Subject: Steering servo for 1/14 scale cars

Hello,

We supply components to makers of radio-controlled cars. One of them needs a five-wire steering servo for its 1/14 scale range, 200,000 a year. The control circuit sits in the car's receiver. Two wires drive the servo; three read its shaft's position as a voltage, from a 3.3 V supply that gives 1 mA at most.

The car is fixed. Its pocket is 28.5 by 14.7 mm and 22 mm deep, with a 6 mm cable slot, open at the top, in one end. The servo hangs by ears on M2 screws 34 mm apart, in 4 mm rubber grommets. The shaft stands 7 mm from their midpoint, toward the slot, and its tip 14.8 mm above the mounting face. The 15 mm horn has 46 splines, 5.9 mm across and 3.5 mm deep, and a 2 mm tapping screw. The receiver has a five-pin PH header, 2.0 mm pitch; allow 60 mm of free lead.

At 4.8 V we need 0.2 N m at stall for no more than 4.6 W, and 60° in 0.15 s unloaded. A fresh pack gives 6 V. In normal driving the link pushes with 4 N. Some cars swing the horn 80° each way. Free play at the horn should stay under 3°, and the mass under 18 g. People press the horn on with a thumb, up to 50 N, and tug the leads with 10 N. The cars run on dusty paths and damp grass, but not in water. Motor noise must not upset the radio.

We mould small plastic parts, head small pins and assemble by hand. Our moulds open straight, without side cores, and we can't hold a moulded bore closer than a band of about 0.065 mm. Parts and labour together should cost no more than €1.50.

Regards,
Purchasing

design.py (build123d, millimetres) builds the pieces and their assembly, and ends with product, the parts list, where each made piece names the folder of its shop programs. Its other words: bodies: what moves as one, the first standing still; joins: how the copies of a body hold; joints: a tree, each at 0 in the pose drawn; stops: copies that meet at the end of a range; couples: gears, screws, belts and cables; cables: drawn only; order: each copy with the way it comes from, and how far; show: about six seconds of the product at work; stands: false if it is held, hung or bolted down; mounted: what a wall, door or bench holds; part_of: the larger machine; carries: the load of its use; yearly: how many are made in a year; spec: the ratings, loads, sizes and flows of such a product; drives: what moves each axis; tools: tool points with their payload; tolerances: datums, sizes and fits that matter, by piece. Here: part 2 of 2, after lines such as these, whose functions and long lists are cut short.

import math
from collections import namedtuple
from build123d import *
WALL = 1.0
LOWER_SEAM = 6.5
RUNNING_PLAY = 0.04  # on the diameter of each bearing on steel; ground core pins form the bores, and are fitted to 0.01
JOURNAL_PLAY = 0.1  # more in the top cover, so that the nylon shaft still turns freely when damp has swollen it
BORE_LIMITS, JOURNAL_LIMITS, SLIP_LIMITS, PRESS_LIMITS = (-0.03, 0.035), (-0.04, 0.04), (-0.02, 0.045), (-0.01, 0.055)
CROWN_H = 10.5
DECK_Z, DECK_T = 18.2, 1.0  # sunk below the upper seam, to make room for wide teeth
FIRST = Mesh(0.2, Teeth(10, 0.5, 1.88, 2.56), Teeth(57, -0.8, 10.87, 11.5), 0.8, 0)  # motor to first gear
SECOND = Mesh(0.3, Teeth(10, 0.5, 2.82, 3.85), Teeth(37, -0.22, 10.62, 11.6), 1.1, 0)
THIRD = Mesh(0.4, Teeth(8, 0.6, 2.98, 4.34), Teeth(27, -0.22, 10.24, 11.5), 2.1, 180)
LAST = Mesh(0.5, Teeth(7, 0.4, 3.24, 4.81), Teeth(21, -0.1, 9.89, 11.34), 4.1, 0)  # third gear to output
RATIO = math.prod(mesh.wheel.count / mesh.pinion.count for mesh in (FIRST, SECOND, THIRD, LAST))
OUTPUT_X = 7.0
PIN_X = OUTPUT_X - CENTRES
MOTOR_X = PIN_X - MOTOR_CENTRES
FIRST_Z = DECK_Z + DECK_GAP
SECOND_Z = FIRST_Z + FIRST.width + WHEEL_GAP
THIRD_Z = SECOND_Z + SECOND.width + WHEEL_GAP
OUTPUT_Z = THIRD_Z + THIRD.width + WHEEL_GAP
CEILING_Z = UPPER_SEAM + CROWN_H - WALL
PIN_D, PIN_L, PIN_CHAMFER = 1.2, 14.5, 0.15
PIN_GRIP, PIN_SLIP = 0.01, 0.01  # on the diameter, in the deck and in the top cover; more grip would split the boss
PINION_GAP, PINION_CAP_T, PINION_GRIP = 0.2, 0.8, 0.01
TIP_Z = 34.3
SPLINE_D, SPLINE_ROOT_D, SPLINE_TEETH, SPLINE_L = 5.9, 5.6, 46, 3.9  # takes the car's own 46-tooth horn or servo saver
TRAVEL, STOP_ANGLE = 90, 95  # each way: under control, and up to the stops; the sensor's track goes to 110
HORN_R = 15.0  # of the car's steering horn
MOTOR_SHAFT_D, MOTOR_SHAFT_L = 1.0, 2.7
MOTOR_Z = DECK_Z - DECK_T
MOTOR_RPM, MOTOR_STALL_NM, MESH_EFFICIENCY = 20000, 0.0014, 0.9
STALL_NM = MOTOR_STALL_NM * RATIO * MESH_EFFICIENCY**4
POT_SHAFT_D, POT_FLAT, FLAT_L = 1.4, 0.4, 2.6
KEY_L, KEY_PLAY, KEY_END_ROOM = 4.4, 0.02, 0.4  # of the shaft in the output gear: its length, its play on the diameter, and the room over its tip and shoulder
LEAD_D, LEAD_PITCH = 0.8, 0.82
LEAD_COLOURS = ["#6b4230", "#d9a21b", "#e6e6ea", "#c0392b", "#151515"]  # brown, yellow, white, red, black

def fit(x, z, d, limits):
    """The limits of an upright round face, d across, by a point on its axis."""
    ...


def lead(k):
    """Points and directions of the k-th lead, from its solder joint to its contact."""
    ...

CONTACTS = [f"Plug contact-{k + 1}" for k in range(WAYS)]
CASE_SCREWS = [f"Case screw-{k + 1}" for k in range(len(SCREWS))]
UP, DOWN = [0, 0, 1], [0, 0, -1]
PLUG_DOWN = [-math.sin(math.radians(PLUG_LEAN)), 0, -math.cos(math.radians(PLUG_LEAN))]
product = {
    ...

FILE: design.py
    "tolerances": {
        "Top cover": {"features": [fit(OUTPUT_X, CROWN_H - WALL, SPLINE_D + JOURNAL_PLAY, JOURNAL_LIMITS), fit(PIN_X, CROWN_H - WALL, PIN_D + PIN_SLIP, SLIP_LIMITS)]},
        "Middle case": {"features": [fit(OUTPUT_X, DECK_Z - LOWER_SEAM, POT_SHAFT_D + RUNNING_PLAY, BORE_LIMITS), fit(PIN_X, DECK_Z - DECK_T - LOWER_SEAM, PIN_D - PIN_GRIP, PRESS_LIMITS)]},
        "Output gear": {"features": [fit(0, CEILING_Z - OUTPUT_Z, SPLINE_D, JOURNAL_LIMITS), fit(KEY_PLAY / 2, KEY_L - FLAT_L, POT_SHAFT_D + KEY_PLAY, SLIP_LIMITS)]},
        "Third gear": {"features": [fit(0, THIRD.width, PIN_D + RUNNING_PLAY, BORE_LIMITS)]},
        "Second gear": {"features": [fit(0, SECOND.width, POT_SHAFT_D + RUNNING_PLAY, BORE_LIMITS)]},
        "Motor pinion": {"features": [fit(0, FIRST.width, MOTOR_SHAFT_D - PINION_GRIP, PRESS_LIMITS)]},
    },
    "bodies": {
        "case": ["Middle case-1", "Top cover-1", "Bottom cover-1"],
        "output": ["Output gear-1", "Potentiometer shaft-1"],  # keyed by the shaft's flat; the gear floats along it, between the second gear's hub and the top cover
        "third gear": ["Third gear-1"],
        "second gear": ["Second gear-1"],
        "first gear": ["First gear-1"],
        "rotor": ["Motor rotor-1", "Motor pinion-1"],
    },
    "joins": [
        ["Gear pin-1", "Middle case-1", "press"],  # light: the two blind seats trap the pin, and bear the teeth's force all round
        ["Motor-1", "Middle case-1", "press"],
        ["Potentiometer-1", "Middle case-1", "snap"],  # its bush is also a push fit in its seat, and four ribs clock its body
        ["Capacitor-1", "Motor-1", "solder"],
        ["Motor pinion-1", "Motor rotor-1", "press"],
        *[[contact, "Plug housing-1", "snap"] for contact in CONTACTS],
    ],
    "joints": [
        {"name": "steering", "type": "hinge", "on": "case", "moves": "output", "at": [OUTPUT_X, 0, CEILING_Z], "axis": UP, "range": [-STOP_ANGLE, STOP_ANGLE]},
        {"name": "third gear", "type": "hinge", "on": "case", "moves": "third gear", "at": [PIN_X, 0, THIRD_Z], "axis": UP},
        {"name": "second gear", "type": "hinge", "on": "case", "moves": "second gear", "at": [OUTPUT_X, 0, SECOND_Z], "axis": UP},
        {"name": "first gear", "type": "hinge", "on": "case", "moves": "first gear", "at": [PIN_X, 0, FIRST_Z], "axis": UP},
        {"name": "rotor", "type": "hinge", "on": "case", "moves": "rotor", "at": [MOTOR_X, 0, MOTOR_Z], "axis": UP},
    ],
    "stops": [{"joint": "steering", "at": end, "between": ["Output gear-1", "Top cover-1"]} for end in (-STOP_ANGLE, STOP_ANGLE)],
    "couples": [
        {"follows": "third gear", "drive": "steering", "ratio": -LAST.wheel.count / LAST.pinion.count, "between": ["Third gear-1", "Output gear-1"]},
        {"follows": "second gear", "drive": "third gear", "ratio": -THIRD.wheel.count / THIRD.pinion.count, "between": ["Second gear-1", "Third gear-1"]},
        {"follows": "first gear", "drive": "second gear", "ratio": -SECOND.wheel.count / SECOND.pinion.count, "between": ["First gear-1", "Second gear-1"]},
        {"follows": "rotor", "drive": "first gear", "ratio": -FIRST.wheel.count / FIRST.pinion.count, "between": ["Motor pinion-1", "First gear-1"]},
    ],
    "drives": [{"joint": "steering", "by": ["Motor-1", "Motor rotor-1"], "rated": round(STALL_NM / 3, 3), "peak": round(STALL_NM, 2),
                "speed": round(MOTOR_RPM * 6 / RATIO), "brake": False}],
    "tools": [{"on": "Output gear-1", "at": [OUTPUT_X, -HORN_R, TIP_Z], "payload_kg": 0.45}],
    # Both rails come from the car's receiver, through the plug, whose contacts and 28 AWG leads bear the stall current.
    # Motor rail: the receiver's H-bridge, 4.8 V (6 V at most), 0.13 A idle and 0.95 A stalled; red and black, to the motor's two tags, 100 nF across them.
    # Sensor rail: the receiver's 3.3 V reference, 0.7 mA; brown and white, to the ends of the potentiometer's track.
    # Feedback: yellow, from the wiper to the receiver's analogue input.
    # The servo has no board, fuse, brake or stop button: the receiver must limit a stall to seconds, and the car's switch cuts both rails.
    "cables": [{"d": LEAD_D, "finish": f"{colour} plastic", "through": lead(k)} for k, colour in enumerate(LEAD_COLOURS)],
    "order": [
        {"put": ["Middle case-1"]},
        {"put": ["Gear pin-1"], "from": UP, "travel": 8},
        {"put": ["Potentiometer-1", "Potentiometer shaft-1"], "from": DOWN, "travel": 25},
        {"group": "motor", "steps": [
            {"put": ["Motor-1", "Motor rotor-1"]},
            {"put": ["Motor pinion-1"], "from": UP, "travel": 6},
            {"put": ["Capacitor-1"], "from": DOWN, "travel": 6},
        ]},
        {"put": ["@motor"], "from": DOWN, "travel": 20},
        {"put": ["First gear-1"], "from": UP, "travel": 14},
        {"put": ["Second gear-1"], "from": UP, "travel": 14},
        {"put": ["Third gear-1"], "from": UP, "travel": 12},
        {"put": ["Output gear-1"], "from": UP, "travel": 10},  # slid onto the greased flat to its drawn height, with the potentiometer centred and its body backed from below
        {"put": ["Top cover-1"], "from": UP, "travel": 18},  # teeth and bearings are greased first
        {"group": "plug", "steps": [
            {"put": ["Plug housing-1"]},
            {"put": CONTACTS, "from": PLUG_DOWN, "travel": 9},
        ]},
        # The plug comes crimped to its leads, which are now soldered and laid in the notch; it hangs on them alone
        {"put": ["@plug"], "from": [1, 0, 0], "travel": 15},
        {"put": ["Bottom cover-1"], "from": DOWN, "travel": 10},
        {"put": CASE_SCREWS, "from": DOWN, "travel": 26},
    ],
    "show": [
        {"move": {"steering": 35}, "seconds": 0.8},
        {"move": {"steering": -35}, "seconds": 1.1},
        {"move": {"steering": TRAVEL}, "seconds": 1.4},
        {"move": {"steering": -TRAVEL}, "seconds": 1.8},
        {"move": {"steering": 0}, "seconds": 1.0},
    ],
    "carries": [{"on": ["Output gear-1"], "newtons": 15, "way": [1, 0, 0]},  # the steering link's push at stall
                {"on": ["Output gear-1"], "newtons": 50}],  # a thumb pressing the horn on
    "stands": False,
    "mounted": ["Top cover-1"],  # by its ears
    "spec": {
        "grams": 15.5,
        "volts": 4.8,
        "watts": 4.6,
        "loads": [{"joint": "steering", "newton_metres": round(STALL_NM, 2)}],
        "work": [{"drive": "rotor", "by": "motor", "out": "steering", "travel": 2 * STOP_ANGLE, "newtons": 180, "rated": 1000 * MOTOR_STALL_NM}],
    },
}
